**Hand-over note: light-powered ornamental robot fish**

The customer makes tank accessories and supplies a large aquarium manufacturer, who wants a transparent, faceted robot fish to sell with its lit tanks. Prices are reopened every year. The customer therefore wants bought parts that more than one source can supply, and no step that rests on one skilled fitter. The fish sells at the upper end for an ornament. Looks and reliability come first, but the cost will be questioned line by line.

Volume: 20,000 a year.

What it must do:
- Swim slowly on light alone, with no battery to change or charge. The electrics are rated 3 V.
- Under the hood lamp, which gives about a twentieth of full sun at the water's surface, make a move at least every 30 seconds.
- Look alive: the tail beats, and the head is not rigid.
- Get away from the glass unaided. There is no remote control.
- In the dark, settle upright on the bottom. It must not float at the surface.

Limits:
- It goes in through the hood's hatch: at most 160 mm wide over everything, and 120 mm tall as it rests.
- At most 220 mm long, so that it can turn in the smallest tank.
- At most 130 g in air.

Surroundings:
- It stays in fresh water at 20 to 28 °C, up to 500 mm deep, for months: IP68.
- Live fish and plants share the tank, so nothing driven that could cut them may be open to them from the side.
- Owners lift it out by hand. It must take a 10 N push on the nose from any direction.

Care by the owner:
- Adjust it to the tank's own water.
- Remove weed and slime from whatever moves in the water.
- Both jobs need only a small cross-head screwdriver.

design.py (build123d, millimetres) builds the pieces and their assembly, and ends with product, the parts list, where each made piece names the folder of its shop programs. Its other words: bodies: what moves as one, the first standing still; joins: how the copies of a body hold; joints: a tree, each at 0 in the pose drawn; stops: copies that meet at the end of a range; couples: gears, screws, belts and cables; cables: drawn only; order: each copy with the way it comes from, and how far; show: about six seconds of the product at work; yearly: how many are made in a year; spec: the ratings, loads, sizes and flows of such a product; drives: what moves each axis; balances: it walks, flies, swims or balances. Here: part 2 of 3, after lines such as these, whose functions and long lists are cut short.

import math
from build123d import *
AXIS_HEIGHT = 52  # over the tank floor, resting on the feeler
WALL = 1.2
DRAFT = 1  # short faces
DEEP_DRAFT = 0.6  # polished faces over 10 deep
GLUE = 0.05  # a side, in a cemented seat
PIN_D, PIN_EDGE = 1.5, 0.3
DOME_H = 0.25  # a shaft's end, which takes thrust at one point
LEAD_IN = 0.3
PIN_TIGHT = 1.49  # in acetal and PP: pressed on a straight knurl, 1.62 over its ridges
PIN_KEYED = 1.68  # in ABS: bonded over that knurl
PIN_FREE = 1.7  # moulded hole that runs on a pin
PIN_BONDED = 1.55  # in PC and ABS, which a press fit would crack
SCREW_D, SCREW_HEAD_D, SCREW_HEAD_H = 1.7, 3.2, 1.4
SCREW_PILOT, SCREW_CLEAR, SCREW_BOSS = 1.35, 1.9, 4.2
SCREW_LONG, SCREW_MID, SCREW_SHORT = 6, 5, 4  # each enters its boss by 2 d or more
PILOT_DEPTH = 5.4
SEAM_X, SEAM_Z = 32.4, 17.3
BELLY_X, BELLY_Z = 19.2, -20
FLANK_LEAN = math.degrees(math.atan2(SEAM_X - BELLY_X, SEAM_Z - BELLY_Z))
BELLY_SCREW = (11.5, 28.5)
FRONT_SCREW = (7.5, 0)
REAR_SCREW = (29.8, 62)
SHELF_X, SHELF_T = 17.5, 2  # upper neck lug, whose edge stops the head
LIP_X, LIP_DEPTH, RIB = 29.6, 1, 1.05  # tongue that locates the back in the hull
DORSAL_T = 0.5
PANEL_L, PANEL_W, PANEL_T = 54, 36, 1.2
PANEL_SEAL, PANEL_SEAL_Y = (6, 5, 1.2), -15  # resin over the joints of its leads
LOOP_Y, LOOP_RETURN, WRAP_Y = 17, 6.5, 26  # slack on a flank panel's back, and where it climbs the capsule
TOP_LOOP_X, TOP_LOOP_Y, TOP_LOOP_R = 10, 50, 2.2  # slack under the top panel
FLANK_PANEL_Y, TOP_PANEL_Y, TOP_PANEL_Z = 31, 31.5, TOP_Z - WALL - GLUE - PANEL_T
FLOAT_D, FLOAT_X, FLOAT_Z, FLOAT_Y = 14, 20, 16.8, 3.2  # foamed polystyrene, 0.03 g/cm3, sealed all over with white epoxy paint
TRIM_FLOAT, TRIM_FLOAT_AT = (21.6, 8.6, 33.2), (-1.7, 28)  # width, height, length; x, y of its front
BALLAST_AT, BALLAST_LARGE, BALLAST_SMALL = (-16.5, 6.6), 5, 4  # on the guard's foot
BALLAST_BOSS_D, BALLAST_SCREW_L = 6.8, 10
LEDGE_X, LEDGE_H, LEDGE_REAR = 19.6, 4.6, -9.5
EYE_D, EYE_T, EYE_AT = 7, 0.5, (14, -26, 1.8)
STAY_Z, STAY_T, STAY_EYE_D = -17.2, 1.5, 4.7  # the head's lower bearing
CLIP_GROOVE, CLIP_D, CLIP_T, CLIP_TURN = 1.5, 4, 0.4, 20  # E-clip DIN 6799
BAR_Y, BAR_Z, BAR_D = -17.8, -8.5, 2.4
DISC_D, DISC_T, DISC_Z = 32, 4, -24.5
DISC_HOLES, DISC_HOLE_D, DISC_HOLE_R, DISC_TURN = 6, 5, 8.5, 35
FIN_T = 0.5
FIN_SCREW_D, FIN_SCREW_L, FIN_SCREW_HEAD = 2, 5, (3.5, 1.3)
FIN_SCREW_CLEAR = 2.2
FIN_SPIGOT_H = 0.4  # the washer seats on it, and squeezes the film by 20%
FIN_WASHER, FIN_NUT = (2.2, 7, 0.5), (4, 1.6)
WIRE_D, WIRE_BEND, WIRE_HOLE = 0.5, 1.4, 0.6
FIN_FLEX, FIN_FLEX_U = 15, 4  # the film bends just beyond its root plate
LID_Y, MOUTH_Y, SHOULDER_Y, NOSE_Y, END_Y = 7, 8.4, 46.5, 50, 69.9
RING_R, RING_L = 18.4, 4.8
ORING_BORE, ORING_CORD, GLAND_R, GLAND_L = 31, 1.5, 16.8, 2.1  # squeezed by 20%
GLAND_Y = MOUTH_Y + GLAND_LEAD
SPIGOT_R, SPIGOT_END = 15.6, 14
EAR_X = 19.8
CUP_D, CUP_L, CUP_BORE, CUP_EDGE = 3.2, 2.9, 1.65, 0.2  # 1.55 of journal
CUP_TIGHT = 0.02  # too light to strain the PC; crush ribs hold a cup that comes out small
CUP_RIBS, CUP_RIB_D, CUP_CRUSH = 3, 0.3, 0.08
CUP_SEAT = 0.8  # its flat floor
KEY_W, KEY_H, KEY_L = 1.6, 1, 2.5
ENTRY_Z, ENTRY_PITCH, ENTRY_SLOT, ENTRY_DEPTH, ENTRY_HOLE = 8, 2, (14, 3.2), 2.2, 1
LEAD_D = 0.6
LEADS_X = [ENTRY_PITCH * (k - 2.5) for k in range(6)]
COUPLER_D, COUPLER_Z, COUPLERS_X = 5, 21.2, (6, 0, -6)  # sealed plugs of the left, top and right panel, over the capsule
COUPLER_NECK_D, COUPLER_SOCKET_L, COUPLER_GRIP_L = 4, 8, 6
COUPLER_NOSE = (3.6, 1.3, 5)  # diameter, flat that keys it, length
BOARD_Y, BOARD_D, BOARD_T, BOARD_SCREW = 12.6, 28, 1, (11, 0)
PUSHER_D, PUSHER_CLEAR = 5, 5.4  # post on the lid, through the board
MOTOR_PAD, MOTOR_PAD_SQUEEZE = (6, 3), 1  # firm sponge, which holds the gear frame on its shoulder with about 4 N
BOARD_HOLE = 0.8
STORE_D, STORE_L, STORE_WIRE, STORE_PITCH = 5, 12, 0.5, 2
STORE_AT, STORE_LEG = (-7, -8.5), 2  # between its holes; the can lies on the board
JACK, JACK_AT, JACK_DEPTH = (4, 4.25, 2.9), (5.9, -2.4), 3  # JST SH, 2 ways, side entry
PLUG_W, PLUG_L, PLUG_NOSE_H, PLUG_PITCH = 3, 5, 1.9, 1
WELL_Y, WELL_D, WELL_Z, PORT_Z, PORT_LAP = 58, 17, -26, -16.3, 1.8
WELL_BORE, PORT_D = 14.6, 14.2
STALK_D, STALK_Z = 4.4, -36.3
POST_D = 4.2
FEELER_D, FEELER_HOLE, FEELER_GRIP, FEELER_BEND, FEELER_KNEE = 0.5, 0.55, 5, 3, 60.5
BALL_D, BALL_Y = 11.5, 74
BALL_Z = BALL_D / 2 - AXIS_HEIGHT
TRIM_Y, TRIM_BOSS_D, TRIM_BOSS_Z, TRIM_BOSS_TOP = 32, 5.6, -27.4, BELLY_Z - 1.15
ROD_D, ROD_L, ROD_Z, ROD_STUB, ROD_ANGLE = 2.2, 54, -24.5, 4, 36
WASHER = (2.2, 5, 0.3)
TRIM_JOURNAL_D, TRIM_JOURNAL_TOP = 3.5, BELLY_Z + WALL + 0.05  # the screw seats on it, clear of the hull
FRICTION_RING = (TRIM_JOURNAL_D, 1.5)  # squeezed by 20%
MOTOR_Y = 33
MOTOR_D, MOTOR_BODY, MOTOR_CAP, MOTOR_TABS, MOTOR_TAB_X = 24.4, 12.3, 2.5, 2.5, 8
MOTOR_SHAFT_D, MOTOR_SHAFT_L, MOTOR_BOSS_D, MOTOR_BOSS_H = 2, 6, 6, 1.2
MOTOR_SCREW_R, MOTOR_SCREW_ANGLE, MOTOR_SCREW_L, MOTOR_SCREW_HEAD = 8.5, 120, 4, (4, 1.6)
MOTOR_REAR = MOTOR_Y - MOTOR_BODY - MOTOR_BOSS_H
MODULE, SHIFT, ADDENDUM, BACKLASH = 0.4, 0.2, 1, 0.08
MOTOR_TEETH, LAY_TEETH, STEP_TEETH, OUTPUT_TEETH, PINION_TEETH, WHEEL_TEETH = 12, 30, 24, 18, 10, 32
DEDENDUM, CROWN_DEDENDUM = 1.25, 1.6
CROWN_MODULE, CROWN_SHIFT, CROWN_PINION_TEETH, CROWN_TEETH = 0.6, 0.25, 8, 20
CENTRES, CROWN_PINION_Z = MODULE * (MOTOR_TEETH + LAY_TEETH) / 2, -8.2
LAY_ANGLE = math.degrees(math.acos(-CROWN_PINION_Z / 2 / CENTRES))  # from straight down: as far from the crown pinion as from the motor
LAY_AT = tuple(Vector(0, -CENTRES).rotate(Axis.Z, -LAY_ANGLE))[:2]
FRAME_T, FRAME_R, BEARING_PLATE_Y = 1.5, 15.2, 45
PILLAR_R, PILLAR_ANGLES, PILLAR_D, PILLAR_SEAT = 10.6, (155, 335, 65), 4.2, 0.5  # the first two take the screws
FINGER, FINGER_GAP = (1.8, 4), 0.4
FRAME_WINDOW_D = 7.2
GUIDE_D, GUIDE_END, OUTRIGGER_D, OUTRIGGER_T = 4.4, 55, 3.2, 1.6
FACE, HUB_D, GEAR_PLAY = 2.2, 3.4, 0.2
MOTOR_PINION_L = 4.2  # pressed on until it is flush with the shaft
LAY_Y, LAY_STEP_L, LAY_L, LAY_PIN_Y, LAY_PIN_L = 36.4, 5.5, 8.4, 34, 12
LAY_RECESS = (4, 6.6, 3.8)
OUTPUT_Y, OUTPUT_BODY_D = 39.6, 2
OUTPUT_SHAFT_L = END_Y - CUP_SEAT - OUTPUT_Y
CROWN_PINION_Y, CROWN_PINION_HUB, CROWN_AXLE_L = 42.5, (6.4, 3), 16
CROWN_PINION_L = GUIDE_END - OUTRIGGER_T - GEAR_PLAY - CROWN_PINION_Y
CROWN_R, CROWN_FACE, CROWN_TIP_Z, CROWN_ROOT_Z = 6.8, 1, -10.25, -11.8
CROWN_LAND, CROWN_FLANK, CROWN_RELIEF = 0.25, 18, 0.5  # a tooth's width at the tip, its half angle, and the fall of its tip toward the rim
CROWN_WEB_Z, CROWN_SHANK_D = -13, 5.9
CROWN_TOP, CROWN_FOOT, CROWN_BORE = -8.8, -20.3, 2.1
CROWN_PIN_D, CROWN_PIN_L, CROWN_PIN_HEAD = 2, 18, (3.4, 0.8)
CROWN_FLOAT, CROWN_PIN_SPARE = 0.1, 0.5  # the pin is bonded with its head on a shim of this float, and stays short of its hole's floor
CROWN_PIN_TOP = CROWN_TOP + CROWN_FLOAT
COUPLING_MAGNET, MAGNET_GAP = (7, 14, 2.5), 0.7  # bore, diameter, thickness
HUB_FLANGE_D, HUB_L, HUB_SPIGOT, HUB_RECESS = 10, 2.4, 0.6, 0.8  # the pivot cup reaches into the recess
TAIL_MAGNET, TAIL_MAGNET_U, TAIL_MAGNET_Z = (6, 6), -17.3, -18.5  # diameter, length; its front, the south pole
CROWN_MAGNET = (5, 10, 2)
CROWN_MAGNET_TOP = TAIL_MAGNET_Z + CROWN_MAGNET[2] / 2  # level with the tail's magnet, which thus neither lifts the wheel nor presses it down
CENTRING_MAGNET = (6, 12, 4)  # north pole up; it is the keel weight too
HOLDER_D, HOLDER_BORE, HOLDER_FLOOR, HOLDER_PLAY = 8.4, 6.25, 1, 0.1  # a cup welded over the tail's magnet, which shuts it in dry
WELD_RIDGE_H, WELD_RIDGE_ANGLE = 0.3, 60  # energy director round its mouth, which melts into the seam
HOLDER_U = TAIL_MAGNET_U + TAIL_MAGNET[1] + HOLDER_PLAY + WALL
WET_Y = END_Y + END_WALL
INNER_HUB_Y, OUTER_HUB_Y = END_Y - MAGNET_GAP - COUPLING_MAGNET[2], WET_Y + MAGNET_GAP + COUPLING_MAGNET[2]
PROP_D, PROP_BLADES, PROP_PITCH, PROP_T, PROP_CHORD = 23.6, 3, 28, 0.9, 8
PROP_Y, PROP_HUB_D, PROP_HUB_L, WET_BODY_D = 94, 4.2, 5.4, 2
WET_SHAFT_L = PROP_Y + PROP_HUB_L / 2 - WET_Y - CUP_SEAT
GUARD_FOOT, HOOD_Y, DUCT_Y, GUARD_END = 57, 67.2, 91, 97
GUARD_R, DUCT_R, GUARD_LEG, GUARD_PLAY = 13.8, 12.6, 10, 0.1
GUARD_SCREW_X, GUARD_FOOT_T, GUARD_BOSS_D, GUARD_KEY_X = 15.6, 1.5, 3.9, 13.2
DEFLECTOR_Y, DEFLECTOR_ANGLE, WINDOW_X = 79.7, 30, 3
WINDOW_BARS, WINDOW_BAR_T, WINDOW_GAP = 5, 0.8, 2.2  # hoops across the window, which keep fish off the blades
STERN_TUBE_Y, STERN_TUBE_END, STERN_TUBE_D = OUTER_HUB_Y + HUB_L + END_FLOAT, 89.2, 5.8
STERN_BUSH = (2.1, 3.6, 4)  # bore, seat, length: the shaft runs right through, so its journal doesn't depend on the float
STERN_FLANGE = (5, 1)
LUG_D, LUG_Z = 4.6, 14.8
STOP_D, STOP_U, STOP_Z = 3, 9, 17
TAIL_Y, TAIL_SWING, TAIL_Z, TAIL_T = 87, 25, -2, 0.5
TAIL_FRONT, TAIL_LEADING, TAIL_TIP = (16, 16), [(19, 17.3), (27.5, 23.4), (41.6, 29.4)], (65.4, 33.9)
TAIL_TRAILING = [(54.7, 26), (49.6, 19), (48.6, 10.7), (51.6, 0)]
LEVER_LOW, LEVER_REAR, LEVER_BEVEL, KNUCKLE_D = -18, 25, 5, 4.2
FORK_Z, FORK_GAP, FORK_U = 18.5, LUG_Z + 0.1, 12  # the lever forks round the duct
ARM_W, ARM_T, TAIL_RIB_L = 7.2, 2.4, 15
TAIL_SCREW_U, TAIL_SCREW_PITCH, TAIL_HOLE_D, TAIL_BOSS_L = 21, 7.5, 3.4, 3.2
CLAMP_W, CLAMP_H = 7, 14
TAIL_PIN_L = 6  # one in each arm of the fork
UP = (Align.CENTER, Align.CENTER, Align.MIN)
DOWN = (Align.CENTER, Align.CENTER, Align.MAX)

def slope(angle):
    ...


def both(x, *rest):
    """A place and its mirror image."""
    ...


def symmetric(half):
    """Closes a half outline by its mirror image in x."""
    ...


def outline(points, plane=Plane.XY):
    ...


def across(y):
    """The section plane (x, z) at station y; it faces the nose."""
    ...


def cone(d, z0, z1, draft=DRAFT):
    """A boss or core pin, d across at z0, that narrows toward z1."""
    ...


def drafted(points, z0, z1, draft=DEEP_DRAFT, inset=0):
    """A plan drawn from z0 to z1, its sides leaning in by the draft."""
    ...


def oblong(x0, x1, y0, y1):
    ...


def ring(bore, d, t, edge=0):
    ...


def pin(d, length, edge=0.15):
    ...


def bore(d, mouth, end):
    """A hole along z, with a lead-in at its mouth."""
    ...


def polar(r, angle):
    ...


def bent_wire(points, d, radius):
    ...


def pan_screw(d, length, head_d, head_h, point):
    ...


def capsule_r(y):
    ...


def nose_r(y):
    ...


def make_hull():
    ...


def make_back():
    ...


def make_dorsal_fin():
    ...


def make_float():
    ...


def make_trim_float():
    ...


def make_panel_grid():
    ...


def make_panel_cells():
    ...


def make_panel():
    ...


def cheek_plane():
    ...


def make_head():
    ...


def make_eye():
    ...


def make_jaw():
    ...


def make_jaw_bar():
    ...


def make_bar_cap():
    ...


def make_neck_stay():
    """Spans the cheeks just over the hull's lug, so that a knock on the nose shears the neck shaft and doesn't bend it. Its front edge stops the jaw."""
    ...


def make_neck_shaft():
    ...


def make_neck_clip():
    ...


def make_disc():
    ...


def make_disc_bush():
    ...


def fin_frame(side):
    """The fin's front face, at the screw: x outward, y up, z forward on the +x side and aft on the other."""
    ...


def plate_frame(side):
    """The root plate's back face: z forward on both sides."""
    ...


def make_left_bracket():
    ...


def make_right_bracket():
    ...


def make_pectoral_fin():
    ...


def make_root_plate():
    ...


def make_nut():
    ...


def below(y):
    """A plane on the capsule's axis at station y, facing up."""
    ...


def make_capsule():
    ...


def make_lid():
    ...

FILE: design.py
def entry_slot():
    with BuildSketch(Plane.XY.offset(LID_Y)) as slot:
        with Locations((0, ENTRY_Z)):
            SlotOverall(*ENTRY_SLOT)
    return slot.sketch


def make_potting():
    with BuildPart() as resin:
        extrude(entry_slot(), ENTRY_DEPTH)
        with Locations(*[(x, ENTRY_Z, LID_Y) for x in LEADS_X]):
            Cylinder(LEAD_D / 2, ENTRY_DEPTH, align=UP, mode=Mode.SUBTRACT)
    return resin.part


def make_motor_pad():
    with BuildPart() as pad:
        Cylinder(MOTOR_PAD[0] / 2, MOTOR_PAD[1], align=UP)
    return pad.part


def coupler_nose(grip=0):
    """Its section in the socket's mouth."""
    d, flat, _ = COUPLER_NOSE
    with BuildSketch(Plane.XY.offset(COUPLER_SOCKET_L)) as nose:
        Circle(d / 2 - grip)
        with Locations((0, flat)):
            Rectangle(d, d, align=(Align.CENTER, Align.MIN), mode=Mode.SUBTRACT)
    return nose.sketch


def make_panel_socket():
    """Bought; its shoulder lies on z = 0."""
    with BuildPart() as socket:
        add(pin(COUPLER_D, COUPLER_SOCKET_L))
        Cylinder(COUPLER_NECK_D / 2, MOUTH_Y - LID_Y, align=DOWN)
        extrude(coupler_nose(0.02), -COUPLER_NOSE[2], mode=Mode.SUBTRACT)
    return socket.part


def make_panel_plug():
    with BuildPart() as plug:
        extrude(coupler_nose(), -COUPLER_NOSE[2])
        chamfer(plug.edges().group_by(Axis.Z)[0], LEAD_IN)
        with Locations((0, 0, COUPLER_SOCKET_L)):
            add(pin(COUPLER_D, COUPLER_GRIP_L, PIN_EDGE))
    return plug.part


def o_ring(bore, cord):
    with BuildPart() as part:
        Torus((bore + cord) / 2, cord / 2)
    return part.part


def make_board():
    with BuildPart() as board:
        Cylinder(BOARD_D / 2, BOARD_T, align=UP)
        Hole(PUSHER_CLEAR / 2, BOARD_T)
        with Locations(*both(*BOARD_SCREW)):
            Hole(SCREW_CLEAR / 2, BOARD_T)
        with Locations(*[(x, ENTRY_Z) for x in LEADS_X], *store_holes()):
            Hole(BOARD_HOLE / 2, BOARD_T)
    return board.part


def store_holes():
    return [(STORE_AT[0], STORE_AT[1] + way * STORE_PITCH / 2) for way in (1, -1)]


def make_storage_capacitor():
    """Bought; like the socket and plug it stands on the board's face, z = 0."""
    x, y = STORE_AT
    with BuildPart() as store:
        with Locations(Location((x + STORE_LEG, y, STORE_D / 2), (0, 90, 0))):
            add(pin(STORE_D, STORE_L, PIN_EDGE))
        for _, y in store_holes():
            add(bent_wire([(x + 2 * STORE_LEG, y, STORE_D / 2), (x, y, STORE_D / 2), (x, y, -BOARD_T - STORE_WIRE)], STORE_WIRE, 2 * STORE_WIRE))
    return store.part


def plug_nose(grip=0):
    """Its section in the socket's mouth; the cut corners key it."""
    low, high = (JACK[2] - PLUG_NOSE_H) / 2, (JACK[2] + PLUG_NOSE_H) / 2
    return outline(symmetric([(PLUG_W / 2 - grip, low), (PLUG_W / 2 - grip, high - 0.5), (PLUG_W / 2 - 0.5, high)]), across(JACK[1] / 2))


def make_motor_socket():
    with BuildPart() as jack:
        Box(*JACK, align=UP)
        extrude(plug_nose(0.02), JACK_DEPTH, mode=Mode.SUBTRACT)
    return jack.part


def make_motor_plug():
    with BuildPart() as plug:
        extrude(plug_nose(), JACK_DEPTH)
        with Locations((0, JACK[1] / 2, JACK[2] / 2)):
            Box(PLUG_W, PLUG_L - JACK_DEPTH, JACK[2] - 0.2, align=(Align.CENTER, Align.MIN, Align.CENTER))
    return plug.part


def make_lower_cylinder():
    """The lower cylinder: it houses the upright output's magnet and the centring magnet, and holds the feeler."""
    r, floor, pin_foot = WELL_D / 2, WELL_Z + WALL, CROWN_PIN_TOP - CROWN_PIN_L - CROWN_PIN_SPARE
    lean = (PORT_Z - WELL_Z) * slope(DEEP_DRAFT)
    collar, collar_z = r + 0.1 + RIB, PORT_Z - WALL
    with BuildPart() as well:
        revolve(outline([(0, STALK_Z), (STALK_D / 2 - 0.12, STALK_Z), (STALK_D / 2, WELL_Z), (r - lean - 0.4, WELL_Z), (r - lean, WELL_Z + 0.4), (r, collar_z),
                         (collar, collar_z + 0.6), (collar + 0.05, PORT_Z + PORT_LAP), (r + 0.1, PORT_Z + PORT_LAP), (r + GLUE, PORT_Z), (WELL_BORE / 2, PORT_Z),
                         (WELL_BORE / 2 - lean, floor), (POST_D / 2 + 0.03, floor), (POST_D / 2 - 0.05, CROWN_FOOT), (0, CROWN_FOOT)], Plane.XZ), Axis.Z)
        with Locations((0, 0, floor)):  # ribs that centre the fixed magnet
            for turn in (0, 90):
                Box(CENTRING_MAGNET[0] - 0.2, RIB, CENTRING_MAGNET[2], rotation=(0, 0, turn), align=UP)
        add(bore(CROWN_PIN_D + GLUE, CROWN_FOOT, pin_foot), mode=Mode.SUBTRACT)
        with Locations((0, 0, STALK_Z)):
            Cylinder(FEELER_HOLE / 2, FEELER_GRIP, align=UP, mode=Mode.SUBTRACT)
    return well.part


def feeler_points():
    return [(0, WELL_Y, STALK_Z + FEELER_GRIP), (0, WELL_Y, STALK_Z - 2), (0, FEELER_KNEE, BALL_Z), (0, BALL_Y, BALL_Z)]


def make_feeler():
    return bent_wire(feeler_points(), FEELER_D, FEELER_BEND)


def make_ball():
    with BuildPart() as ball:
        Sphere(BALL_D / 2)
        Cylinder(FEELER_HOLE / 2, BALL_D, align=UP, mode=Mode.SUBTRACT)
    return ball.part


def make_trim_boss():
    with BuildPart() as boss:
        add(cone(TRIM_BOSS_D, TRIM_BOSS_TOP, TRIM_BOSS_Z))
        chamfer(boss.edges().sort_by(Axis.Z)[0], 0.4)
        add(cone(TRIM_JOURNAL_D, TRIM_BOSS_TOP, TRIM_JOURNAL_TOP, 0))
        with Locations((0, 0, ROD_Z)):
            Cylinder((ROD_D + GLUE) / 2, TRIM_BOSS_D, rotation=(0, 90, 0), mode=Mode.SUBTRACT)
            Cylinder(SCREW_PILOT / 2, TRIM_JOURNAL_TOP - ROD_Z, align=UP, mode=Mode.SUBTRACT)
    return boss.part


def make_trim_rod():
    return pin(ROD_D, ROD_L, PIN_EDGE)


# ---- Motor, a bought unit

def motor_screws():
    return [polar(MOTOR_SCREW_R, MOTOR_SCREW_ANGLE + turn) for turn in (0, 180)]


def make_motor():
    with BuildPart() as motor:
        Cylinder(MOTOR_D / 2, MOTOR_BODY - MOTOR_CAP, align=DOWN)
        fillet(motor.faces().sort_by(Axis.Z)[-1].edges(), 0.9)
        Cylinder(MOTOR_D / 2 - 0.5, MOTOR_BODY, align=DOWN)
        Cylinder(MOTOR_BOSS_D / 2, MOTOR_BOSS_H, align=UP)
        Cylinder(MOTOR_SHAFT_D / 2 + 0.02, 2 * MOTOR_BOSS_H + 2, mode=Mode.SUBTRACT)
        with Locations((0, 0, -MOTOR_BODY)):
            Cylinder(MOTOR_BOSS_D / 2, MOTOR_BOSS_H, align=DOWN)
        with Locations(*both(MOTOR_TAB_X, 0, -MOTOR_BODY)):
            Box(0.4, MOTOR_D / 10, MOTOR_TABS, align=DOWN)
        with Locations(*motor_screws()):
            Cylinder(FIN_SCREW_D / 2, 3, align=DOWN, mode=Mode.SUBTRACT)
    return motor.part


def make_motor_shaft():
    with BuildPart() as shaft:
        with Locations((0, 0, MOTOR_SHAFT_L)):
            Cylinder(MOTOR_SHAFT_D / 2, MOTOR_SHAFT_L + MOTOR_BOSS_H + 0.9, align=DOWN)
        chamfer(shaft.edges().group_by(Axis.Z)[-1], 0.2)
    return shaft.part


# ---- Gear frame and gears

def pillars():
    return [polar(PILLAR_R, angle) for angle in PILLAR_ANGLES]


def pillar_cores():
    """Hollow the pillars from the motor's side, short of their screws."""
    return [Pos(p) * cone(PILLAR_D - 2 * RIB, 0, BEARING_PLATE_Y - MOTOR_Y - PILOT_DEPTH - WALL / 2) for p in pillars()]


def make_motor_plate():
    top, axle_foot = BEARING_PLATE_Y + PILLAR_SEAT - MOTOR_Y, GUIDE_END - CROWN_AXLE_L - MOTOR_Y
    with BuildPart() as plate:
        with BuildSketch():
            Circle(FRAME_R)
            Circle(MOTOR_BOSS_D / 2 + 0.05, mode=Mode.SUBTRACT)
            with Locations(*motor_screws()):
                Circle(FIN_SCREW_D / 2 + 0.1, mode=Mode.SUBTRACT)
        extrude(amount=FRAME_T)
        with Locations(*pillars()):
            add(cone(PILLAR_D, FRAME_T, top, DEEP_DRAFT))
            add(cone(SCREW_PILOT, top, top - PILOT_DEPTH, 0), mode=Mode.SUBTRACT)
        add(pillar_cores(), mode=Mode.SUBTRACT)
        with PolarLocations(FRAME_R - FINGER[0] / 2 - 0.15, 3, 30):  # they end just short of the lid, and catch the frame in a fall
            add(drafted(oblong(-FINGER[0] / 2, FINGER[0] / 2, -FINGER[1] / 2, FINGER[1] / 2), 0, SPIGOT_END + FINGER_GAP - MOTOR_Y))
        # A boss for each gear's pin; the pins bottom in them
        for at, face, foot in ((LAY_AT, LAY_Y, LAY_PIN_Y - MOTOR_Y), ((0, CROWN_PINION_Z), CROWN_PINION_Y, axle_foot)):
            with Locations(at):
                add(cone(HUB_D, FRAME_T, face - GEAR_PLAY - MOTOR_Y, DEEP_DRAFT))
                add(bore(PIN_BONDED, face - GEAR_PLAY - MOTOR_Y, foot), mode=Mode.SUBTRACT)
    return plate.part


def pinion_window():
    """The crown pinion's room, through the bearing plate and up to its outrigger."""
    with BuildPart() as room:
        with Locations((0, CROWN_PINION_Z)):
            add(cone(FRAME_WINDOW_D, 0, GUIDE_END - OUTRIGGER_T - BEARING_PLATE_Y, DEEP_DRAFT))
    return room.part


def bearing_plate_seats():
    """What opens toward the motor: seats of the pillars, and holes of the output shaft and both pins."""
    length = GUIDE_END - BEARING_PLATE_Y
    with BuildPart() as seats:
        with Locations(*pillars()):
            add(bore(PILLAR_D - 0.15, 0, PILLAR_SEAT))
        add(bore(OUTPUT_BODY_D + 0.15, 0, length))
        with Locations(LAY_AT):
            add(bore(PIN_D + 2 * GLUE, 0, FRAME_T))
        with Locations((0, CROWN_PINION_Z)):
            add(bore(PIN_D + 2 * GLUE, length - OUTRIGGER_T, length))
    return seats.part


def make_bearing_plate():
    length = GUIDE_END - BEARING_PLATE_Y
    with BuildPart() as plate:
        with BuildSketch():
            Circle(FRAME_R)
            with Locations(*pillars()[:2]):
                Circle(SCREW_CLEAR / 2, mode=Mode.SUBTRACT)
            with Locations((0, FRAME_R)):
                Rectangle(KEY_W + 0.2, 2 * KEY_H + 0.4, mode=Mode.SUBTRACT)
        extrude(amount=FRAME_T)
        # A long guide aims the output shaft at its cup; from it hangs the outrigger for the crown axle
        add(cone(GUIDE_D, FRAME_T, length, DEEP_DRAFT))
        add(drafted(oblong(-FRAME_T / 2, FRAME_T / 2, CROWN_PINION_Z, 0), FRAME_T, length))
        with Locations((0, CROWN_PINION_Z, length)):
            Cylinder(OUTRIGGER_D / 2, OUTRIGGER_T, align=DOWN)
        add([pinion_window(), bearing_plate_seats()], mode=Mode.SUBTRACT)
    return plate.part


def spur(teeth, shift, z=0, toward=90, module=MODULE, dedendum=DEDENDUM):
    """Involute teeth of 20 degrees. In the direction `toward` a pinion has a tooth, a wheel a gap."""
    pitch = module * teeth / 2
    base, root, tip = pitch * math.cos(math.radians(20)), pitch + module * (shift - dedendum), pitch + module * (shift + ADDENDUM)
    involute = lambda r: math.tan(math.acos(base / r)) - math.acos(base / r)
    thick = module * (math.pi / 2 + 2 * shift * slope(20)) - BACKLASH / 2
    half = lambda r: math.degrees(thick / pitch / 2 + involute(pitch) - involute(max(r, base)))
    foot = max(base, root)
    with BuildSketch(Plane.XY.offset(z)) as gear:
        with BuildLine():
            for k in range(teeth):
                middle = toward + (k + (shift < 0) / 2) * 360 / teeth
                at = lambda r, side, turn=0: Vector(r, 0).rotate(Axis.Z, middle + turn + side * half(r))
                for side in (-1, 1):
                    ThreePointArc(at(foot, side), at((foot + tip) / 2, side), at(tip, side))
                    if root < foot:
                        Line(at(root, side), at(foot, side))
                Line(at(tip, -1), at(tip, 1))
                Line(at(root, 1), at(root, -1, 360 / teeth))
        make_face()
    return gear.sketch


def make_motor_pinion():
    with BuildPart() as pinion:
        extrude(spur(MOTOR_TEETH, SHIFT), MOTOR_PINION_L)
        add(bore(MOTOR_SHAFT_D - 0.04, MOTOR_PINION_L, 0), mode=Mode.SUBTRACT)
    return pinion.part


def lay_recess():
    hub, rim, depth = LAY_RECESS
    with BuildPart() as recess:
        revolve(outline([(hub / 2, 0), (rim / 2, 0), (rim / 2 - 0.1, depth), (hub / 2 + 0.1, depth)], Plane.XZ), Axis.Z)
        add(bore(PIN_D + 2 * GLUE, 0, LAY_L))
    return recess.part


def make_lay_gear():
    """Its +y points to the motor's axis."""
    with BuildPart() as gear:
        extrude(spur(LAY_TEETH, -SHIFT), FACE)
        extrude(spur(STEP_TEETH, -SHIFT, FACE), LAY_STEP_L - FACE)
        extrude(spur(PINION_TEETH, SHIFT, LAY_STEP_L, 2 * LAY_ANGLE - 90), LAY_L - LAY_STEP_L)
        add(lay_recess(), mode=Mode.SUBTRACT)
    return gear.part


def make_output_gear():
    with BuildPart() as gear:
        extrude(spur(OUTPUT_TEETH, SHIFT), FACE)
        add(bore(PIN_TIGHT, FACE, 0), mode=Mode.SUBTRACT)
    return gear.part


def make_crown_pinion():
    """One moulding with the wheel that the lay gear drives; it runs on the crown axle."""
    hub, hub_end = CROWN_PINION_HUB
    with BuildPart() as pinion:
        extrude(spur(WHEEL_TEETH, -SHIFT, 0, 90 + LAY_ANGLE), FACE)
        add(cone(hub, FACE, hub_end))
        extrude(spur(CROWN_PINION_TEETH, CROWN_SHIFT, hub_end, module=CROWN_MODULE, dedendum=CROWN_DEDENDUM), CROWN_PINION_L - hub_end)
        add(bore(PIN_D + 2 * GLUE, 0, CROWN_PINION_L), mode=Mode.SUBTRACT)
    return pinion.part


def make_crown_wheel():
    """The upright output: crown teeth above, the seat of the tail's driving magnet at its foot."""
    inner, spigot = CROWN_R - CROWN_FACE, CROWN_MAGNET[0] / 2 - GLUE
    root = CROWN_LAND / 2 + (CROWN_TIP_Z - CROWN_ROOT_Z) * slope(CROWN_FLANK)
    with BuildPart() as tooth:
        extrude(outline(symmetric([(root, CROWN_ROOT_Z), (CROWN_LAND / 2, CROWN_TIP_Z)]), across(-CROWN_R / 2)), CROWN_R)
        revolve(outline([(inner, CROWN_ROOT_Z), (CROWN_R, CROWN_ROOT_Z), (CROWN_R, CROWN_TIP_Z - CROWN_RELIEF), (inner, CROWN_TIP_Z)], Plane.YZ), Axis.Z, mode=Mode.INTERSECT)
    with BuildPart() as wheel:
        revolve(outline([(0, CROWN_FOOT), (spigot - LEAD_IN, CROWN_FOOT), (spigot, CROWN_MAGNET_TOP - CROWN_MAGNET[2]), (spigot, CROWN_MAGNET_TOP),
                         (CROWN_SHANK_D / 2, CROWN_MAGNET_TOP), (CROWN_SHANK_D / 2 + 0.1, CROWN_WEB_Z), (CROWN_R, CROWN_WEB_Z), (CROWN_R, CROWN_ROOT_Z),
                         (POST_D / 2 + 0.1, CROWN_ROOT_Z), (POST_D / 2, CROWN_TOP), (0, CROWN_TOP)], Plane.XZ), Axis.Z)
        with PolarLocations(0, CROWN_TEETH, 180 / CROWN_TEETH):
            add(tooth.part)
        Hole(CROWN_BORE / 2, -CROWN_FOOT)
    return wheel.part


def make_crown_pin():
    with BuildPart() as rivet:
        Cylinder(CROWN_PIN_HEAD[0] / 2, CROWN_PIN_HEAD[1], align=UP)
        Cylinder(CROWN_PIN_D / 2, CROWN_PIN_L, align=DOWN)
        ends = rivet.edges().filter_by(GeomType.CIRCLE).sort_by(Axis.Z)
        chamfer([ends[0], ends[-1]], PIN_EDGE)
    return rivet.part


def make_magnet_hub():
    """Bonded on a knurl, against its shaft's shoulder."""
    with BuildPart() as hub:
        Cylinder(PROP_HUB_D / 2, HUB_L, align=DOWN)
        Cylinder(HUB_FLANGE_D / 2, WALL, align=DOWN)
        Cylinder(COUPLING_MAGNET[0] / 2 - 0.1, HUB_SPIGOT, align=UP)
        with Locations((0, 0, HUB_SPIGOT)):
            Cylinder(PROP_HUB_D / 2, HUB_RECESS, align=DOWN, mode=Mode.SUBTRACT)
        Hole(PIN_KEYED / 2, HUB_L)
    return hub.part


def make_pivot_cup():
    with BuildPart() as cup:
        Cylinder((CUP_D + CUP_TIGHT) / 2, CUP_L, align=UP)
        chamfer(cup.edges().filter_by(GeomType.CIRCLE).sort_by(Axis.Z)[0], CUP_EDGE)
        with Locations((0, 0, CUP_L)), PolarLocations((CUP_D - CUP_RIB_D) / 2 + CUP_CRUSH, CUP_RIBS, 30):
            Cylinder(CUP_RIB_D / 2, CUP_L - 2 * CUP_EDGE, align=DOWN)
        add(bore(CUP_BORE, CUP_L, CUP_SEAT), mode=Mode.SUBTRACT)
    return cup.part


def make_stern_bush():
    """Its flange lies on z = 0; crush ribs hold it in the stern tube."""
    hole, seat, length = STERN_BUSH
    shank = length - STERN_FLANGE[1]
    with BuildPart() as bush:
        Cylinder((seat + CUP_TIGHT) / 2, shank, align=DOWN)
        chamfer(bush.edges().filter_by(GeomType.CIRCLE).sort_by(Axis.Z)[0], CUP_EDGE)
        with PolarLocations((seat - CUP_RIB_D) / 2 + CUP_CRUSH, CUP_RIBS, 30):
            Cylinder(CUP_RIB_D / 2, shank - 2 * CUP_EDGE, align=DOWN)
        Cylinder(STERN_FLANGE[0] / 2, STERN_FLANGE[1], align=UP)
        Hole(hole / 2, length)
    return bush.part


def stepped_shaft(length, body_d, body_from, body_to, domed):
    """A pin with a thicker body, whose shoulders stop what goes on its ends. The far end is domed; the near one too, or chamfered."""
    r = PIN_D / 2
    with BuildPart() as shaft:
        with BuildSketch(Plane.XZ):
            with BuildLine():
                near = DOME_H if domed else PIN_EDGE
                if domed:
                    TangentArc((0, 0), (r, near), tangent=(1, 0))
                else:
                    Polyline((0, 0), (r - near, 0), (r, near))
                Polyline((r, near), (r, body_from), (body_d / 2, body_from), (body_d / 2, body_to), (r, body_to), (r, length - DOME_H))
                TangentArc((0, length), (r, length - DOME_H), tangent=(1, 0))
                Line((0, length), (0, 0))
            make_face()
        revolve(axis=Axis.Z)
    return shaft.part


def make_output_shaft():
    return stepped_shaft(OUTPUT_SHAFT_L, OUTPUT_BODY_D, FACE, INNER_HUB_Y - HUB_L - OUTPUT_Y, False)


def make_wet_shaft():
    return stepped_shaft(WET_SHAFT_L, WET_BODY_D, OUTER_HUB_Y + HUB_L - WET_Y - CUP_SEAT, WET_SHAFT_L - PROP_HUB_L, True)


# ---- Propeller, guard and tail

def blade_plane(rise=0):
    return Plane((0, 0, rise), x_dir=(1, 0, 0), z_dir=(0, -slope(PROP_PITCH), 1))


def make_propeller():
    with BuildPart() as blade:
        with BuildSketch():
            with BuildLine():
                widest, half, root = (PROP_D - PROP_CHORD) / 2, PROP_CHORD / 2, PROP_HUB_D / 3
                Polyline((widest, half), (0, root), (0, -root), (widest, -half))
                ThreePointArc((widest, -half), (PROP_D / 2, 0), (widest, half))
            make_face()
        extrude(amount=PROP_HUB_L, both=True)
        split(bisect_by=blade_plane(-PROP_T * 0.55))
        split(bisect_by=blade_plane(PROP_T * 0.55), keep=Keep.BOTTOM)
    with BuildPart() as propeller:
        with PolarLocations(0, PROP_BLADES):
            add(blade.part)
        for way in (1, -1):
            add(cone(PROP_HUB_D, 0, way * PROP_HUB_L / 2, 0))
        add(bore(PIN_TIGHT, -PROP_HUB_L / 2, PROP_HUB_L / 2), mode=Mode.SUBTRACT)
    return propeller.part


def tail_stop():
    """Where a peg stands from the tail's pin, so that the upper arm's edge meets it at the full swing."""
    edge = Vector(WALL / 2 - ARM_W / 2, TAIL_RIB_L)
    touch = Vector(ARM_W / 2, 0) + edge * (STOP_U / TAIL_RIB_L)
    return (touch + edge.normalized().rotate(Axis.Z, -90) * STOP_D / 2).rotate(Axis.Z, -TAIL_SWING)


def deflector_plane(aft=0):
    """The slanted wall's front face, or a plane so far behind it."""
    return Plane((0, 0, DEFLECTOR_Y), x_dir=(0, 1, 0), z_dir=(slope(DEFLECTOR_ANGLE), 0, 1)).offset(aft)


def hood_room():
    """Ahead of the slanted wall, round the capsule's nose and the wet magnet."""
    with BuildPart() as room:
        add(cone(2 * DUCT_R, GUARD_FOOT, GUARD_END, DEEP_DRAFT))
        split(bisect_by=deflector_plane(), keep=Keep.BOTTOM)
    return room.part


def duct_room():
    with BuildPart() as room:
        add(cone(2 * DUCT_R, GUARD_END, GUARD_FOOT, DEEP_DRAFT))
        split(bisect_by=deflector_plane(WALL))
    return room.part


def stern_tube_bore():
    """The bush's seat, and the shaft's way ahead of it."""
    seat_end = STERN_TUBE_END - STERN_BUSH[2] + STERN_FLANGE[1] - CUP_EDGE
    with BuildPart() as hole:
        add([bore(STERN_BUSH[1], STERN_TUBE_END, seat_end), cone(STERN_BUSH[1], seat_end, STERN_TUBE_Y, 2 * DRAFT)])
    return hole.part


def guard_window():
    with BuildPart() as window:
        with Locations((WINDOW_X, 0, DUCT_Y)):
            Box(GUARD_R, 2 * RING_R, DUCT_Y - HOOD_Y, align=(Align.MIN, Align.CENTER, Align.MAX))
        split(bisect_by=deflector_plane(WALL))
        with Locations(*[(0, 0, DUCT_Y - k * (WINDOW_GAP + WINDOW_BAR_T)) for k in range(1, WINDOW_BARS + 1)]):  # the guard's wall stays here, as bars
            Box(3 * GUARD_R, 3 * RING_R, WINDOW_BAR_T, align=UP, mode=Mode.SUBTRACT)
    return window.part


def make_propeller_guard():
    """Two screws hold it; it draws off aft with the tail, the propeller and the wet shaft, for cleaning."""
    with BuildPart() as ribs:  # they centre the hood on the capsule's nose
        with PolarLocations(0, 4, 45):
            add(drafted(oblong(nose_r(HOOD_Y) + GUARD_PLAY, GUARD_R - WALL / 2, -RIB / 2, RIB / 2), HOOD_Y, DUCT_Y, -DEEP_DRAFT))
        split(bisect_by=deflector_plane(WALL / 2), keep=Keep.BOTTOM)
    with BuildPart() as guard:
        with Locations((0, 0, GUARD_FOOT)):
            Cylinder(GUARD_R, GUARD_END - GUARD_FOOT, rotation=(0, 0, 135), align=UP)
        for side in (1, -1):  # two legs are left beside the lower cylinder
            add(drafted(oblong(-RING_R, RING_R, *sorted((side * GUARD_LEG / 2, side * RING_R))), HOOD_Y, GUARD_FOOT, -3 * DRAFT), mode=Mode.SUBTRACT)
        # Feet, and the boss of the ballast screw with its nut's pocket
        with BuildSketch(Plane.XY.offset(GUARD_FOOT)):
            SlotCenterToCenter(2 * GUARD_SCREW_X, SCREW_BOSS + 0.4)
            SlotCenterPoint(tuple((Vector(BALLAST_AT) + Vector(-GUARD_SCREW_X, 0)) / 2)[:2], BALLAST_AT, SCREW_BOSS)
            with Locations(*both(GUARD_SCREW_X, 0)):
                Circle(SCREW_CLEAR / 2, mode=Mode.SUBTRACT)
        extrude(amount=GUARD_FOOT_T)
        with Locations((*BALLAST_AT, GUARD_FOOT + GUARD_FOOT_T)):
            add(cone(BALLAST_BOSS_D, 0, -GUARD_FOOT_T - FIN_NUT[1]))
            Hole(FIN_SCREW_CLEAR / 2, GUARD_FOOT_T)
        with BuildSketch(Plane.XY.offset(GUARD_FOOT)):
            with Locations(BALLAST_AT):
                RegularPolygon(FIN_NUT[0] / 2 + GLUE, 6, major_radius=False)
        extrude(amount=-FIN_NUT[1], mode=Mode.SUBTRACT)
        with Locations((0, 0, GUARD_FOOT)):
            Box(2 * (GUARD_KEY_X + GUARD_PLAY), KEY_W + 0.1, GUARD_FOOT_T - 0.1, align=UP, mode=Mode.SUBTRACT)
        # Lugs for the tail's pins, and its two stops
        with Locations(below(TAIL_Y)):
            Cylinder(LUG_D / 2, 2 * LUG_Z)
            Hole(PIN_FREE / 2, LUG_Z)
            with Locations(*both(tail_stop().X, -tail_stop().Y)):
                Cylinder(STOP_D / 2, STOP_Z, align=UP)
        add([hood_room(), duct_room(), guard_window()], mode=Mode.SUBTRACT)
        add(ribs.part)
        add([cone(STERN_TUBE_D, DEFLECTOR_Y + WALL / 2, end, DEEP_DRAFT) for end in (STERN_TUBE_Y, STERN_TUBE_END)])
        add(stern_tube_bore(), mode=Mode.SUBTRACT)
    return guard.part


def tail_screws():
    return [(TAIL_SCREW_U, TAIL_Z + way * TAIL_SCREW_PITCH / 2) for way in (1, -1)]


def holder_frame():
    """On the rod's flange, facing forward."""
    return Plane((0, HOLDER_U, TAIL_MAGNET_Z), x_dir=(1, 0, 0), z_dir=(0, -1, 0))


def rod_flange():
    r = HOLDER_D / 2
    with BuildPart() as flange:
        revolve(outline([(0, 0), (r, 0), (r, -WALL), (0, -WALL - r * slope(5 * DRAFT))], Plane.XZ), Axis.Z)
    return flange.part

def make_tail_lever():
    knee, heel = LEVER_REAR - CLAMP_W, HOLDER_U + WALL
    with BuildPart() as lever:
        with BuildSketch(Plane.YZ):
            Polygon((heel, TAIL_MAGNET_Z - HOLDER_D / 3), (0, -FORK_Z), (knee, LEVER_LOW), (LEVER_REAR, LEVER_LOW + LEVER_BEVEL), (LEVER_REAR, FORK_GAP - LEVER_BEVEL),
                    (TAIL_FRONT[0], FORK_Z), (0, FORK_Z), (0, FORK_GAP), (FORK_U, FORK_GAP), (FORK_U, -FORK_GAP), (heel, -FORK_GAP), align=None)
        extrude(amount=WALL / 2, both=True)
        # The fork's arms run out aft as ribs; the lower one runs forward as the rod
        for side in (1, -1):
            with BuildSketch(Plane.XY.offset(side * FORK_GAP)):
                Polygon(*symmetric([(ARM_W / 2, 0), (WALL / 2, TAIL_RIB_L)]), align=None)
                Polygon(*symmetric([(KNUCKLE_D / 4, -KNUCKLE_D / 2 - 0.3), (ARM_W / 2, 0)] if side > 0 else [(ARM_W / 2 - WALL, heel - WALL / 2), (ARM_W / 2, 0)]), align=None)
            extrude(amount=side * ARM_T)
            add(cone(KNUCKLE_D, side * FORK_GAP, side * FORK_Z, 0))
        # Beside the knuckles, the arms' inner faces fall away
        eased = FORK_GAP + (ARM_W - KNUCKLE_D / 2) * slope(2 * DRAFT)
        for side in (1, -1):
            relief = [(side * KNUCKLE_D / 2, -FORK_GAP), (side * ARM_W, -eased), (side * ARM_W, eased), (side * KNUCKLE_D / 2, FORK_GAP)]
            extrude(outline(relief, across(0)), FORK_U, both=True, mode=Mode.SUBTRACT)
        # The rod's end plugs the magnet's holder, which is welded to its flange
        with Locations(holder_frame()):
            add(cone(HOLDER_BORE - HOLDER_PLAY, 0, WALL))
            add(rod_flange())
        with BuildSketch(Plane.YZ):
            with Locations(*tail_screws()):
                Circle(SCREW_BOSS / 2)
        extrude(amount=TAIL_BOSS_L)
        with BuildSketch(Plane.YZ):  # spigots that locate the fin
            with Locations(*tail_screws()):
                Circle(TAIL_HOLE_D / 2 - GLUE)
        extrude(amount=-(WALL / 2 + TAIL_T - 0.1))
        with BuildSketch(Plane.YZ):
            with Locations(*tail_screws()):
                Circle(SCREW_PILOT / 2)
        extrude(amount=TAIL_BOSS_L, both=True, mode=Mode.SUBTRACT)
        Hole(PIN_BONDED / 2, 2 * FORK_Z)
    return lever.part


def holder_room():
    return cone(HOLDER_BORE, 0, HOLDER_U - TAIL_MAGNET_U, DEEP_DRAFT)


def make_magnet_holder():
    """Its mouth lies on z = 0."""
    ridge_r, half = (HOLDER_D + HOLDER_BORE) / 4, WELD_RIDGE_H * slope(WELD_RIDGE_ANGLE / 2)
    with BuildPart() as holder:
        add(cone(HOLDER_D, 0, HOLDER_U - TAIL_MAGNET_U + HOLDER_FLOOR, DEEP_DRAFT))
        chamfer(holder.edges().sort_by(Axis.Z)[-1], HOLDER_FLOOR / 2)
        add(holder_room(), mode=Mode.SUBTRACT)
        revolve(outline([(ridge_r - half, 0), (ridge_r, -WELD_RIDGE_H), (ridge_r + half, 0)], Plane.XZ), Axis.Z)
    return holder.part


def make_tail_clamp():
    with BuildPart() as clamp:
        with BuildSketch():
            RectangleRounded(CLAMP_W, CLAMP_H, 2)
            with GridLocations(0, TAIL_SCREW_PITCH, 1, 2):
                Circle(SCREW_CLEAR / 2, mode=Mode.SUBTRACT)
        extrude(amount=WALL)
    return clamp.part


def make_tail_fin():
    with BuildPart() as fin:
        with BuildSketch():
            with BuildLine():
                Polyline((TAIL_FRONT[0], 0), TAIL_FRONT, TAIL_LEADING[0])
                Spline(*TAIL_LEADING, TAIL_TIP)
                Spline(TAIL_TIP, *TAIL_TRAILING)
                mirror(about=Plane.XZ)
            make_face()
            with Locations(*[(u, z - TAIL_Z) for u, z in tail_screws()]):
                Circle(TAIL_HOLE_D / 2, mode=Mode.SUBTRACT)
        extrude(amount=TAIL_T)
    return fin.part


# ---- Places

BODY = Location((0, 0, AXIS_HEIGHT))
DRIVE = BODY * Plane((0, 0, 0), x_dir=(-1, 0, 0), z_dir=(0, 1, 0)).location
BOARD_FACE = DRIVE * Pos(0, 0, BOARD_Y + BOARD_T)
TAIL = BODY * Location((0, TAIL_Y, 0), (0, 0, TAIL_SWING))
TRIM = BODY * Location((0, TRIM_Y, 0), (0, 0, -ROD_ANGLE))
WELL = BODY * Location((0, WELL_Y, 0))
CLIP = BODY * Location((0, 0, STAY_Z + STAY_T), (0, 0, CLIP_TURN))
HOLDER = TAIL * holder_frame().location
BALLAST = DRIVE * Pos(*BALLAST_AT, GUARD_FOOT + GUARD_FOOT_T)
LARGE_STACK = BALLAST_LARGE * FIN_WASHER[2]
FLIP = Rot(180, 0, 0)
SIDES = (1, -1)
MESH = Rot(0, 0, 180 - LAY_ANGLE)  # turns a gear's +y toward the lay gear
COUPLERS = [DRIVE * Pos(-x, COUPLER_Z, MOUTH_Y) for x in COUPLERS_X]


def flank_panel(side):
    lean = math.radians(FLANK_LEAN)
    up, out = Vector(side * math.sin(lean), 0, math.cos(lean)), Vector(side * math.cos(lean), 0, -math.sin(lean))
    middle = Vector(side * BELLY_X, FLANK_PANEL_Y, BELLY_Z) + up * (WALL + 0.1 + PANEL_W / 2) - out * (WALL + GLUE + PANEL_T)
    return BODY * Plane(middle, x_dir=up * -side, z_dir=out).location


def eye_place(side):
    cheek = cheek_plane()
    at = Vector(cheek.intersect(Axis(EYE_AT, (1, 0, 0))))
    return BODY * Plane((side * at.X, at.Y, at.Z), z_dir=(side * cheek.z_dir.X, cheek.z_dir.Y, cheek.z_dir.Z)).location


PANELS = [flank_panel(1), flank_panel(-1), BODY * Pos(0, TOP_PANEL_Y, TOP_PANEL_Z)]
PLATES = [BODY * plate_frame(side).location for side in SIDES]

if __name__ == "__main__":
    panel, cells, grid = make_panel(), make_panel_cells(), make_panel_grid()
    screw, mid_screw, short_screw = (pan_screw(SCREW_D, length, SCREW_HEAD_D, SCREW_HEAD_H, (0.3, 1.36)) for length in (SCREW_LONG, SCREW_MID, SCREW_SHORT))
    fin_screw = pan_screw(FIN_SCREW_D, FIN_SCREW_L, *FIN_SCREW_HEAD, (1.5, 0.25))
    motor_screw = pan_screw(FIN_SCREW_D, MOTOR_SCREW_L, *MOTOR_SCREW_HEAD, (1.5, 0.25))
    magnet, hub, cup, foam = ring(*COUPLING_MAGNET, 0.15), make_magnet_hub(), make_pivot_cup(), make_float()
    socket, plug = make_panel_socket(), make_panel_plug()
    fin, plate, eye, nut = make_pectoral_fin(), make_root_plate(), make_eye(), make_nut()
    assembly = Compound(children=[
        BODY * make_hull(),  # Hull-1
        BODY * make_back(),  # Back-1
        *[place * panel for place in PANELS],  # Solar panel
        *[place * cells for place in PANELS],  # Solar cells
        *[place * grid for place in PANELS],  # Solar grid
        *[DRIVE * Pos(x, FLOAT_Z, FLOAT_Y) * foam for x in (-FLOAT_X, FLOAT_X)],  # Float
        DRIVE * Pos(-TRIM_FLOAT_AT[0], TOP_PANEL_Z, TRIM_FLOAT_AT[1]) * make_trim_float(),  # Trim float-1
        BODY * Plane.YZ.offset(-DORSAL_T / 2).location * make_dorsal_fin(),  # Dorsal fin-1
        *[BODY * Pos(p) * screw for p in both(*FRONT_SCREW, SEAM_Z + SHELF_T) + both(*REAR_SCREW, SEAM_Z + WALL)],  # Shell screw
        *[BODY * Pos(p) * FLIP * screw for p in both(*BELLY_SCREW, BELLY_Z)],  # Shell screw
        DRIVE * make_capsule(),  # Capsule-1
        DRIVE * make_lid(),  # Lid-1
        DRIVE * Pos(0, 0, GLAND_Y + GLAND_L / 2) * o_ring(ORING_BORE, ORING_CORD),  # Lid seal-1
        DRIVE * make_potting(),  # Potting-1
        *[place * socket for place in COUPLERS],  # Panel socket
        *[place * plug for place in COUPLERS],  # Panel plug
        *[DRIVE * Pos(p) * FLIP * screw for p in both(EAR_X, 0, LID_Y)],  # Capsule screw
        DRIVE * Pos(0, 0, BOARD_Y) * make_board(),  # Board-1
        BOARD_FACE * make_storage_capacitor(),  # Storage capacitor-1
        BOARD_FACE * Pos(JACK_AT) * make_motor_socket(),  # Motor socket-1
        BOARD_FACE * Pos(JACK_AT) * make_motor_plug(),  # Motor plug-1
        *[BOARD_FACE * Pos(p) * mid_screw for p in both(*BOARD_SCREW)],  # Board screw
        DRIVE * Pos(0, 0, MOTOR_Y) * make_motor(),  # Motor-1
        DRIVE * Pos(0, 0, MOTOR_Y) * make_motor_shaft(),  # Motor shaft-1
        DRIVE * Pos(0, 0, MOTOR_REAR - MOTOR_PAD[1]) * make_motor_pad(),  # Motor pad-1
        DRIVE * Pos(0, 0, MOTOR_Y) * make_motor_plate(),  # Motor plate-1
        *[DRIVE * Pos(*p, MOTOR_Y + FRAME_T) * motor_screw for p in motor_screws()],  # Motor screw
        DRIVE * Pos(0, 0, MOTOR_Y + MOTOR_SHAFT_L) * MESH * FLIP * make_motor_pinion(),  # Motor pinion-1
        DRIVE * Pos(*LAY_AT, LAY_PIN_Y) * pin(PIN_D, LAY_PIN_L),  # Lay pin-1
        DRIVE * Location((*LAY_AT, LAY_Y), (0, 0, -LAY_ANGLE)) * make_lay_gear(),  # Lay gear-1
        DRIVE * Pos(0, CROWN_PINION_Z, GUIDE_END - CROWN_AXLE_L) * pin(PIN_D, CROWN_AXLE_L),  # Crown axle-1
        DRIVE * Pos(0, CROWN_PINION_Z, CROWN_PINION_Y) * make_crown_pinion(),  # Crown pinion-1
        DRIVE * Pos(0, 0, BEARING_PLATE_Y) * make_bearing_plate(),  # Bearing plate-1
        *[DRIVE * Pos(*p, BEARING_PLATE_Y + FRAME_T) * mid_screw for p in pillars()[:2]],  # Frame screw
        DRIVE * Pos(0, 0, OUTPUT_Y) * make_output_shaft(),  # Output shaft-1
        DRIVE * Pos(0, 0, OUTPUT_Y) * MESH * make_output_gear(),  # Output gear-1
        DRIVE * Pos(0, 0, INNER_HUB_Y) * hub,  # Magnet hub-1
        DRIVE * Pos(0, 0, INNER_HUB_Y) * magnet,  # Coupling magnet-1
        DRIVE * Pos(0, 0, OUTER_HUB_Y) * FLIP * hub,  # Magnet hub-2
        DRIVE * Pos(0, 0, OUTER_HUB_Y) * FLIP * magnet,  # Coupling magnet-2
        *[DRIVE * place * cup for place in (Pos(0, 0, END_Y) * FLIP, Pos(0, 0, WET_Y))],  # Pivot cup
        DRIVE * Pos(0, 0, WET_Y + CUP_SEAT) * make_wet_shaft(),  # Wet shaft-1
        DRIVE * Pos(0, 0, PROP_Y) * make_propeller(),  # Propeller-1
        DRIVE * make_propeller_guard(),  # Propeller guard-1
        DRIVE * Pos(0, 0, STERN_TUBE_END) * make_stern_bush(),  # Stern bush-1
        *[DRIVE * Pos(p) * screw for p in both(GUARD_SCREW_X, 0, GUARD_FOOT + GUARD_FOOT_T)],  # Guard screw
        BALLAST * Pos(0, 0, -GUARD_FOOT_T - FIN_NUT[1]) * nut,  # Ballast nut-1
        *[BALLAST * Pos(0, 0, k * FIN_WASHER[2]) * ring(*FIN_WASHER) for k in range(BALLAST_LARGE)],  # Large weight
        *[BALLAST * Pos(0, 0, LARGE_STACK + k * WASHER[2]) * ring(*WASHER) for k in range(BALLAST_SMALL)],  # Small weight
        BALLAST * Pos(0, 0, LARGE_STACK + BALLAST_SMALL * WASHER[2]) * pan_screw(FIN_SCREW_D, BALLAST_SCREW_L, *MOTOR_SCREW_HEAD, (1.5, 0.25)),  # Ballast screw-1
        WELL * make_lower_cylinder(),  # Lower cylinder-1
        WELL * Pos(0, 0, CROWN_PIN_TOP) * make_crown_pin(),  # Crown pin-1
        WELL * make_crown_wheel(),  # Crown wheel-1
        WELL * Pos(0, 0, CROWN_MAGNET_TOP - CROWN_MAGNET[2]) * ring(*CROWN_MAGNET, 0.15),  # Ring magnet-1
        WELL * Pos(0, 0, WELL_Z + WALL) * ring(*CENTRING_MAGNET, 0.15),  # Centring magnet-1
        BODY * make_feeler(),  # Feeler-1
        BODY * Location((0, BALL_Y, BALL_Z), (90, 0, 0)) * make_ball(),  # Ball-1
        TAIL * make_tail_lever(),  # Tail lever-1
        *[TAIL * Pos(0, 0, z) * pin(PIN_D, TAIL_PIN_L) for z in (FORK_Z - TAIL_PIN_L, -FORK_Z)],  # Tail pin
        HOLDER * make_magnet_holder(),  # Magnet holder-1
        HOLDER * Pos(0, 0, WALL + HOLDER_PLAY) * pin(*TAIL_MAGNET, 0.2),  # Tail magnet-1
        TAIL * Plane.YZ.location * Pos(0, TAIL_Z, -WALL / 2 - TAIL_T) * make_tail_fin(),  # Tail fin-1
        TAIL * Plane.YZ.location * Pos(TAIL_SCREW_U, TAIL_Z, -1.5 * WALL - TAIL_T) * make_tail_clamp(),  # Tail clamp-1
        *[TAIL * Plane.YZ.location * Pos(u, z, -1.5 * WALL - TAIL_T) * FLIP * mid_screw for u, z in tail_screws()],  # Tail screw
        TRIM * make_trim_boss(),  # Trim boss-1
        TRIM * Location((ROD_STUB, 0, ROD_Z), (0, -90, 0)) * make_trim_rod(),  # Trim rod-1
        TRIM * Pos(0, 0, (BELLY_Z + TRIM_BOSS_TOP) / 2) * o_ring(*FRICTION_RING),  # Friction ring-1
        TRIM * Pos(0, 0, TRIM_JOURNAL_TOP) * ring(*WASHER),  # Pivot washer-1
        TRIM * Pos(0, 0, TRIM_JOURNAL_TOP + WASHER[2]) * short_screw,  # Trim screw-1
        BODY * make_head(),  # Head-1
        *[eye_place(side) * eye for side in SIDES],  # Eye
        BODY * make_jaw(),  # Jaw-1
        BODY * Location((-LEDGE_X, BAR_Y, BAR_Z), (0, 90, 0)) * make_jaw_bar(),  # Jaw bar-1
        BODY * Location((LEDGE_X, BAR_Y, BAR_Z), (0, 90, 0)) * make_bar_cap(),  # Bar cap-1
        BODY * make_neck_stay(),  # Neck stay-1
        BODY * Pos(0, 0, DISC_Z) * make_neck_shaft(),  # Neck shaft-1
        CLIP * make_neck_clip(),  # Neck clip-1
        BODY * Location((0, 0, DISC_Z), (0, 0, DISC_TURN)) * make_disc(),  # Disc-1
        BODY * Pos(0, 0, DISC_Z) * make_disc_bush(),  # Disc bush-1
        BODY * make_left_bracket(),  # Left bracket-1
        BODY * make_right_bracket(),  # Right bracket-1
        *[BODY * fin_frame(side).location * Pos(0, 0, -FIN_T * (side > 0)) * fin for side in SIDES],  # Pectoral fin
        *[place * plate for place in PLATES],  # Root plate
        *[place * Pos(0, 0, WALL) * fin_screw for place in PLATES],  # Fin screw
        *[place * Pos(0, 0, -FIN_SPIGOT_H - FIN_WASHER[2]) * ring(*FIN_WASHER) for place in PLATES],  # Fin washer
        *[place * Pos(0, 0, -FIN_SPIGOT_H - FIN_WASHER[2] - WIRE_D - FIN_NUT[1]) * nut for place in PLATES],  # Fin nut
    ])


def made(name, material, finish, **more):
    return {name: {"folder": name.lower().replace(" ", "_"), "material": material, "finish": finish, **more}}


def world(place, *point):
    return [round(v, 3) for v in (place * Pos(*point)).position]


def way(place, *direction):
    return [round(b - a, 4) for a, b in zip(place.position, (place * Pos(*direction)).position)]


def put(copies, direction=None, travel=20, **more):
    step = {"put": [copies] if isinstance(copies, str) else copies, **more}
    return {**step, "from": direction, "travel": travel} if direction else step


def copies(name, *numbers):
    return [f"{name}-{k}" for k in numbers]


def panel_unit(k):
    return [f"Solar panel-{k}", f"Solar cells-{k}", f"Solar grid-{k}"]


def fin_clamp(k):
    return [f"{name}-{k}" for name in ("Root plate", "Fin screw", "Fin washer", "Fin nut")]


STAINLESS, SPRING_WIRE = "stainless steel 304", "stainless spring steel 301"
ACETAL = "acetal (POM)"
SOLAR = "solar panel 3 V 60 mA in full sun, six cells, 54 x 36 x 1.2, epoxy, with sealed leads"
COUPLER = "sealed micro connector, 2 ways, keyed, 5 mm, 1 A, IP68, moulded on its leads"
MOTOR = "small brushed DC motor 300, 3 V, 3500 rpm, with the 6 mm shaft"
AFT, FORE, ABOVE, UNDER = [0, 1, 0], [0, -1, 0], [0, 0, 1], [0, 0, -1]
BALLAST_STACK = [*copies("Large weight", *range(1, BALLAST_LARGE + 1)), *copies("Small weight", *range(1, BALLAST_SMALL + 1))]
HALF_BEAT = 180 * CROWN_TEETH / CROWN_PINION_TEETH * WHEEL_TEETH / PINION_TEETH * STEP_TEETH / OUTPUT_TEETH  # degrees of the output for one stroke of the tail
STROKES = [1] * 9 + [-1] * 6  # three bursts ahead, then two astern, without the waits between them
LEAD_COLOURS = ("black plastic", "red plastic")


def hinge(name, on, at, axis, **more):
    return {"name": name, "type": "hinge", "on": on, "moves": name, "at": at, "axis": axis, **more}


def fin_hinge(name, k):
    place = BODY * fin_frame(SIDES[k - 1]).location
    return hinge(name, "head", world(place, FIN_FLEX_U, 0, 0), way(place, 0, 1, 0), range=[-FIN_FLEX, FIN_FLEX], flexes=f"Pectoral fin-{k}")


def lead(finish, *points):
    return {"d": LEAD_D, "finish": finish, "through": [["body", at, heading] for at, heading in points]}


def coupler_lead(number, way_x):
    """Where a lead leaves the back of a plug."""
    return world(COUPLERS[number], -way_x * ENTRY_PITCH / 2, 0, COUPLER_SOCKET_L + COUPLER_GRIP_L), FORE


def socket_tail(k):
    """Out of a socket's neck, down the lid, and through the potting into the board."""
    hole, turn = LEADS_X[k], LID_Y - 3.2 * LEAD_D
    x = COUPLERS_X[2 - k // 2] + ENTRY_PITCH * (k % 2 - 0.5)
    return lead(LEAD_COLOURS[k % 2], (world(BODY, x, LID_Y, COUPLER_Z), FORE), (world(BODY, x, turn, COUPLER_Z - 2), UNDER), (world(BODY, hole, turn, ENTRY_Z + 2), UNDER),
                (world(BODY, hole, LID_Y, ENTRY_Z), AFT), (world(BODY, hole, BOARD_Y + BOARD_T / 2, ENTRY_Z), AFT))


def flank_lead(side, k):
    """Aft from the panel's seal, round a loop of slack, and up between capsule and float to its plug."""
    place, offset = PANELS[side < 0], ENTRY_PITCH * (k - 0.5)
    on_panel = lambda x, y: world(place, side * x, y, -LEAD_D)
    back, y, r = -LOOP_RETURN - offset, WRAP_Y - offset, capsule_r(WRAP_Y) + 2 * LEAD_D
    climb = [(world(BODY, side * polar(r, angle)[0], y, polar(r, angle)[1]), [-side * polar(1, angle)[1], 0, polar(1, angle)[0]]) for angle in (32, 50)]
    return lead(LEAD_COLOURS[side * offset > 0], (on_panel(offset, PANEL_SEAL_Y + PANEL_SEAL[1] / 2), AFT), (on_panel(offset, LOOP_Y), AFT),
                (on_panel((offset + back) / 2, LOOP_Y + (offset - back) / 2), way(place, -side, 0, 0)), (on_panel(back, LOOP_Y), FORE),
                (on_panel(back, y + 6 - FLANK_PANEL_Y), FORE), *climb, coupler_lead(1 - side, side * (2 * k - 1)))


def top_lead(k):
    """Aft from the panel's seal beside the trim float, and forward again to its plug: slack to lift the back by."""
    offset, z = ENTRY_PITCH * (k - 0.5), TOP_PANEL_Z - LEAD_D
    x, start, home = TOP_LOOP_X + offset / 2, TOP_PANEL_Y + PANEL_SEAL_Y + PANEL_SEAL[1] / 2, z - TOP_LOOP_R
    path = [((offset, start, z), AFT), ((x, TRIM_FLOAT_AT[1], z), AFT), ((x, TOP_LOOP_Y, z), AFT), ((x, TOP_LOOP_Y + TOP_LOOP_R, home), UNDER),
            ((x, TOP_LOOP_Y, home - TOP_LOOP_R), FORE), ((x, TRIM_FLOAT_AT[1] + 1, home), FORE), ((TOP_LOOP_X / 2, WRAP_Y - offset / 2, home), [-1, 0, 0])]
    return lead(LEAD_COLOURS[k], *[(world(BODY, *at), heading) for at, heading in path], coupler_lead(1, 2 * k - 1))
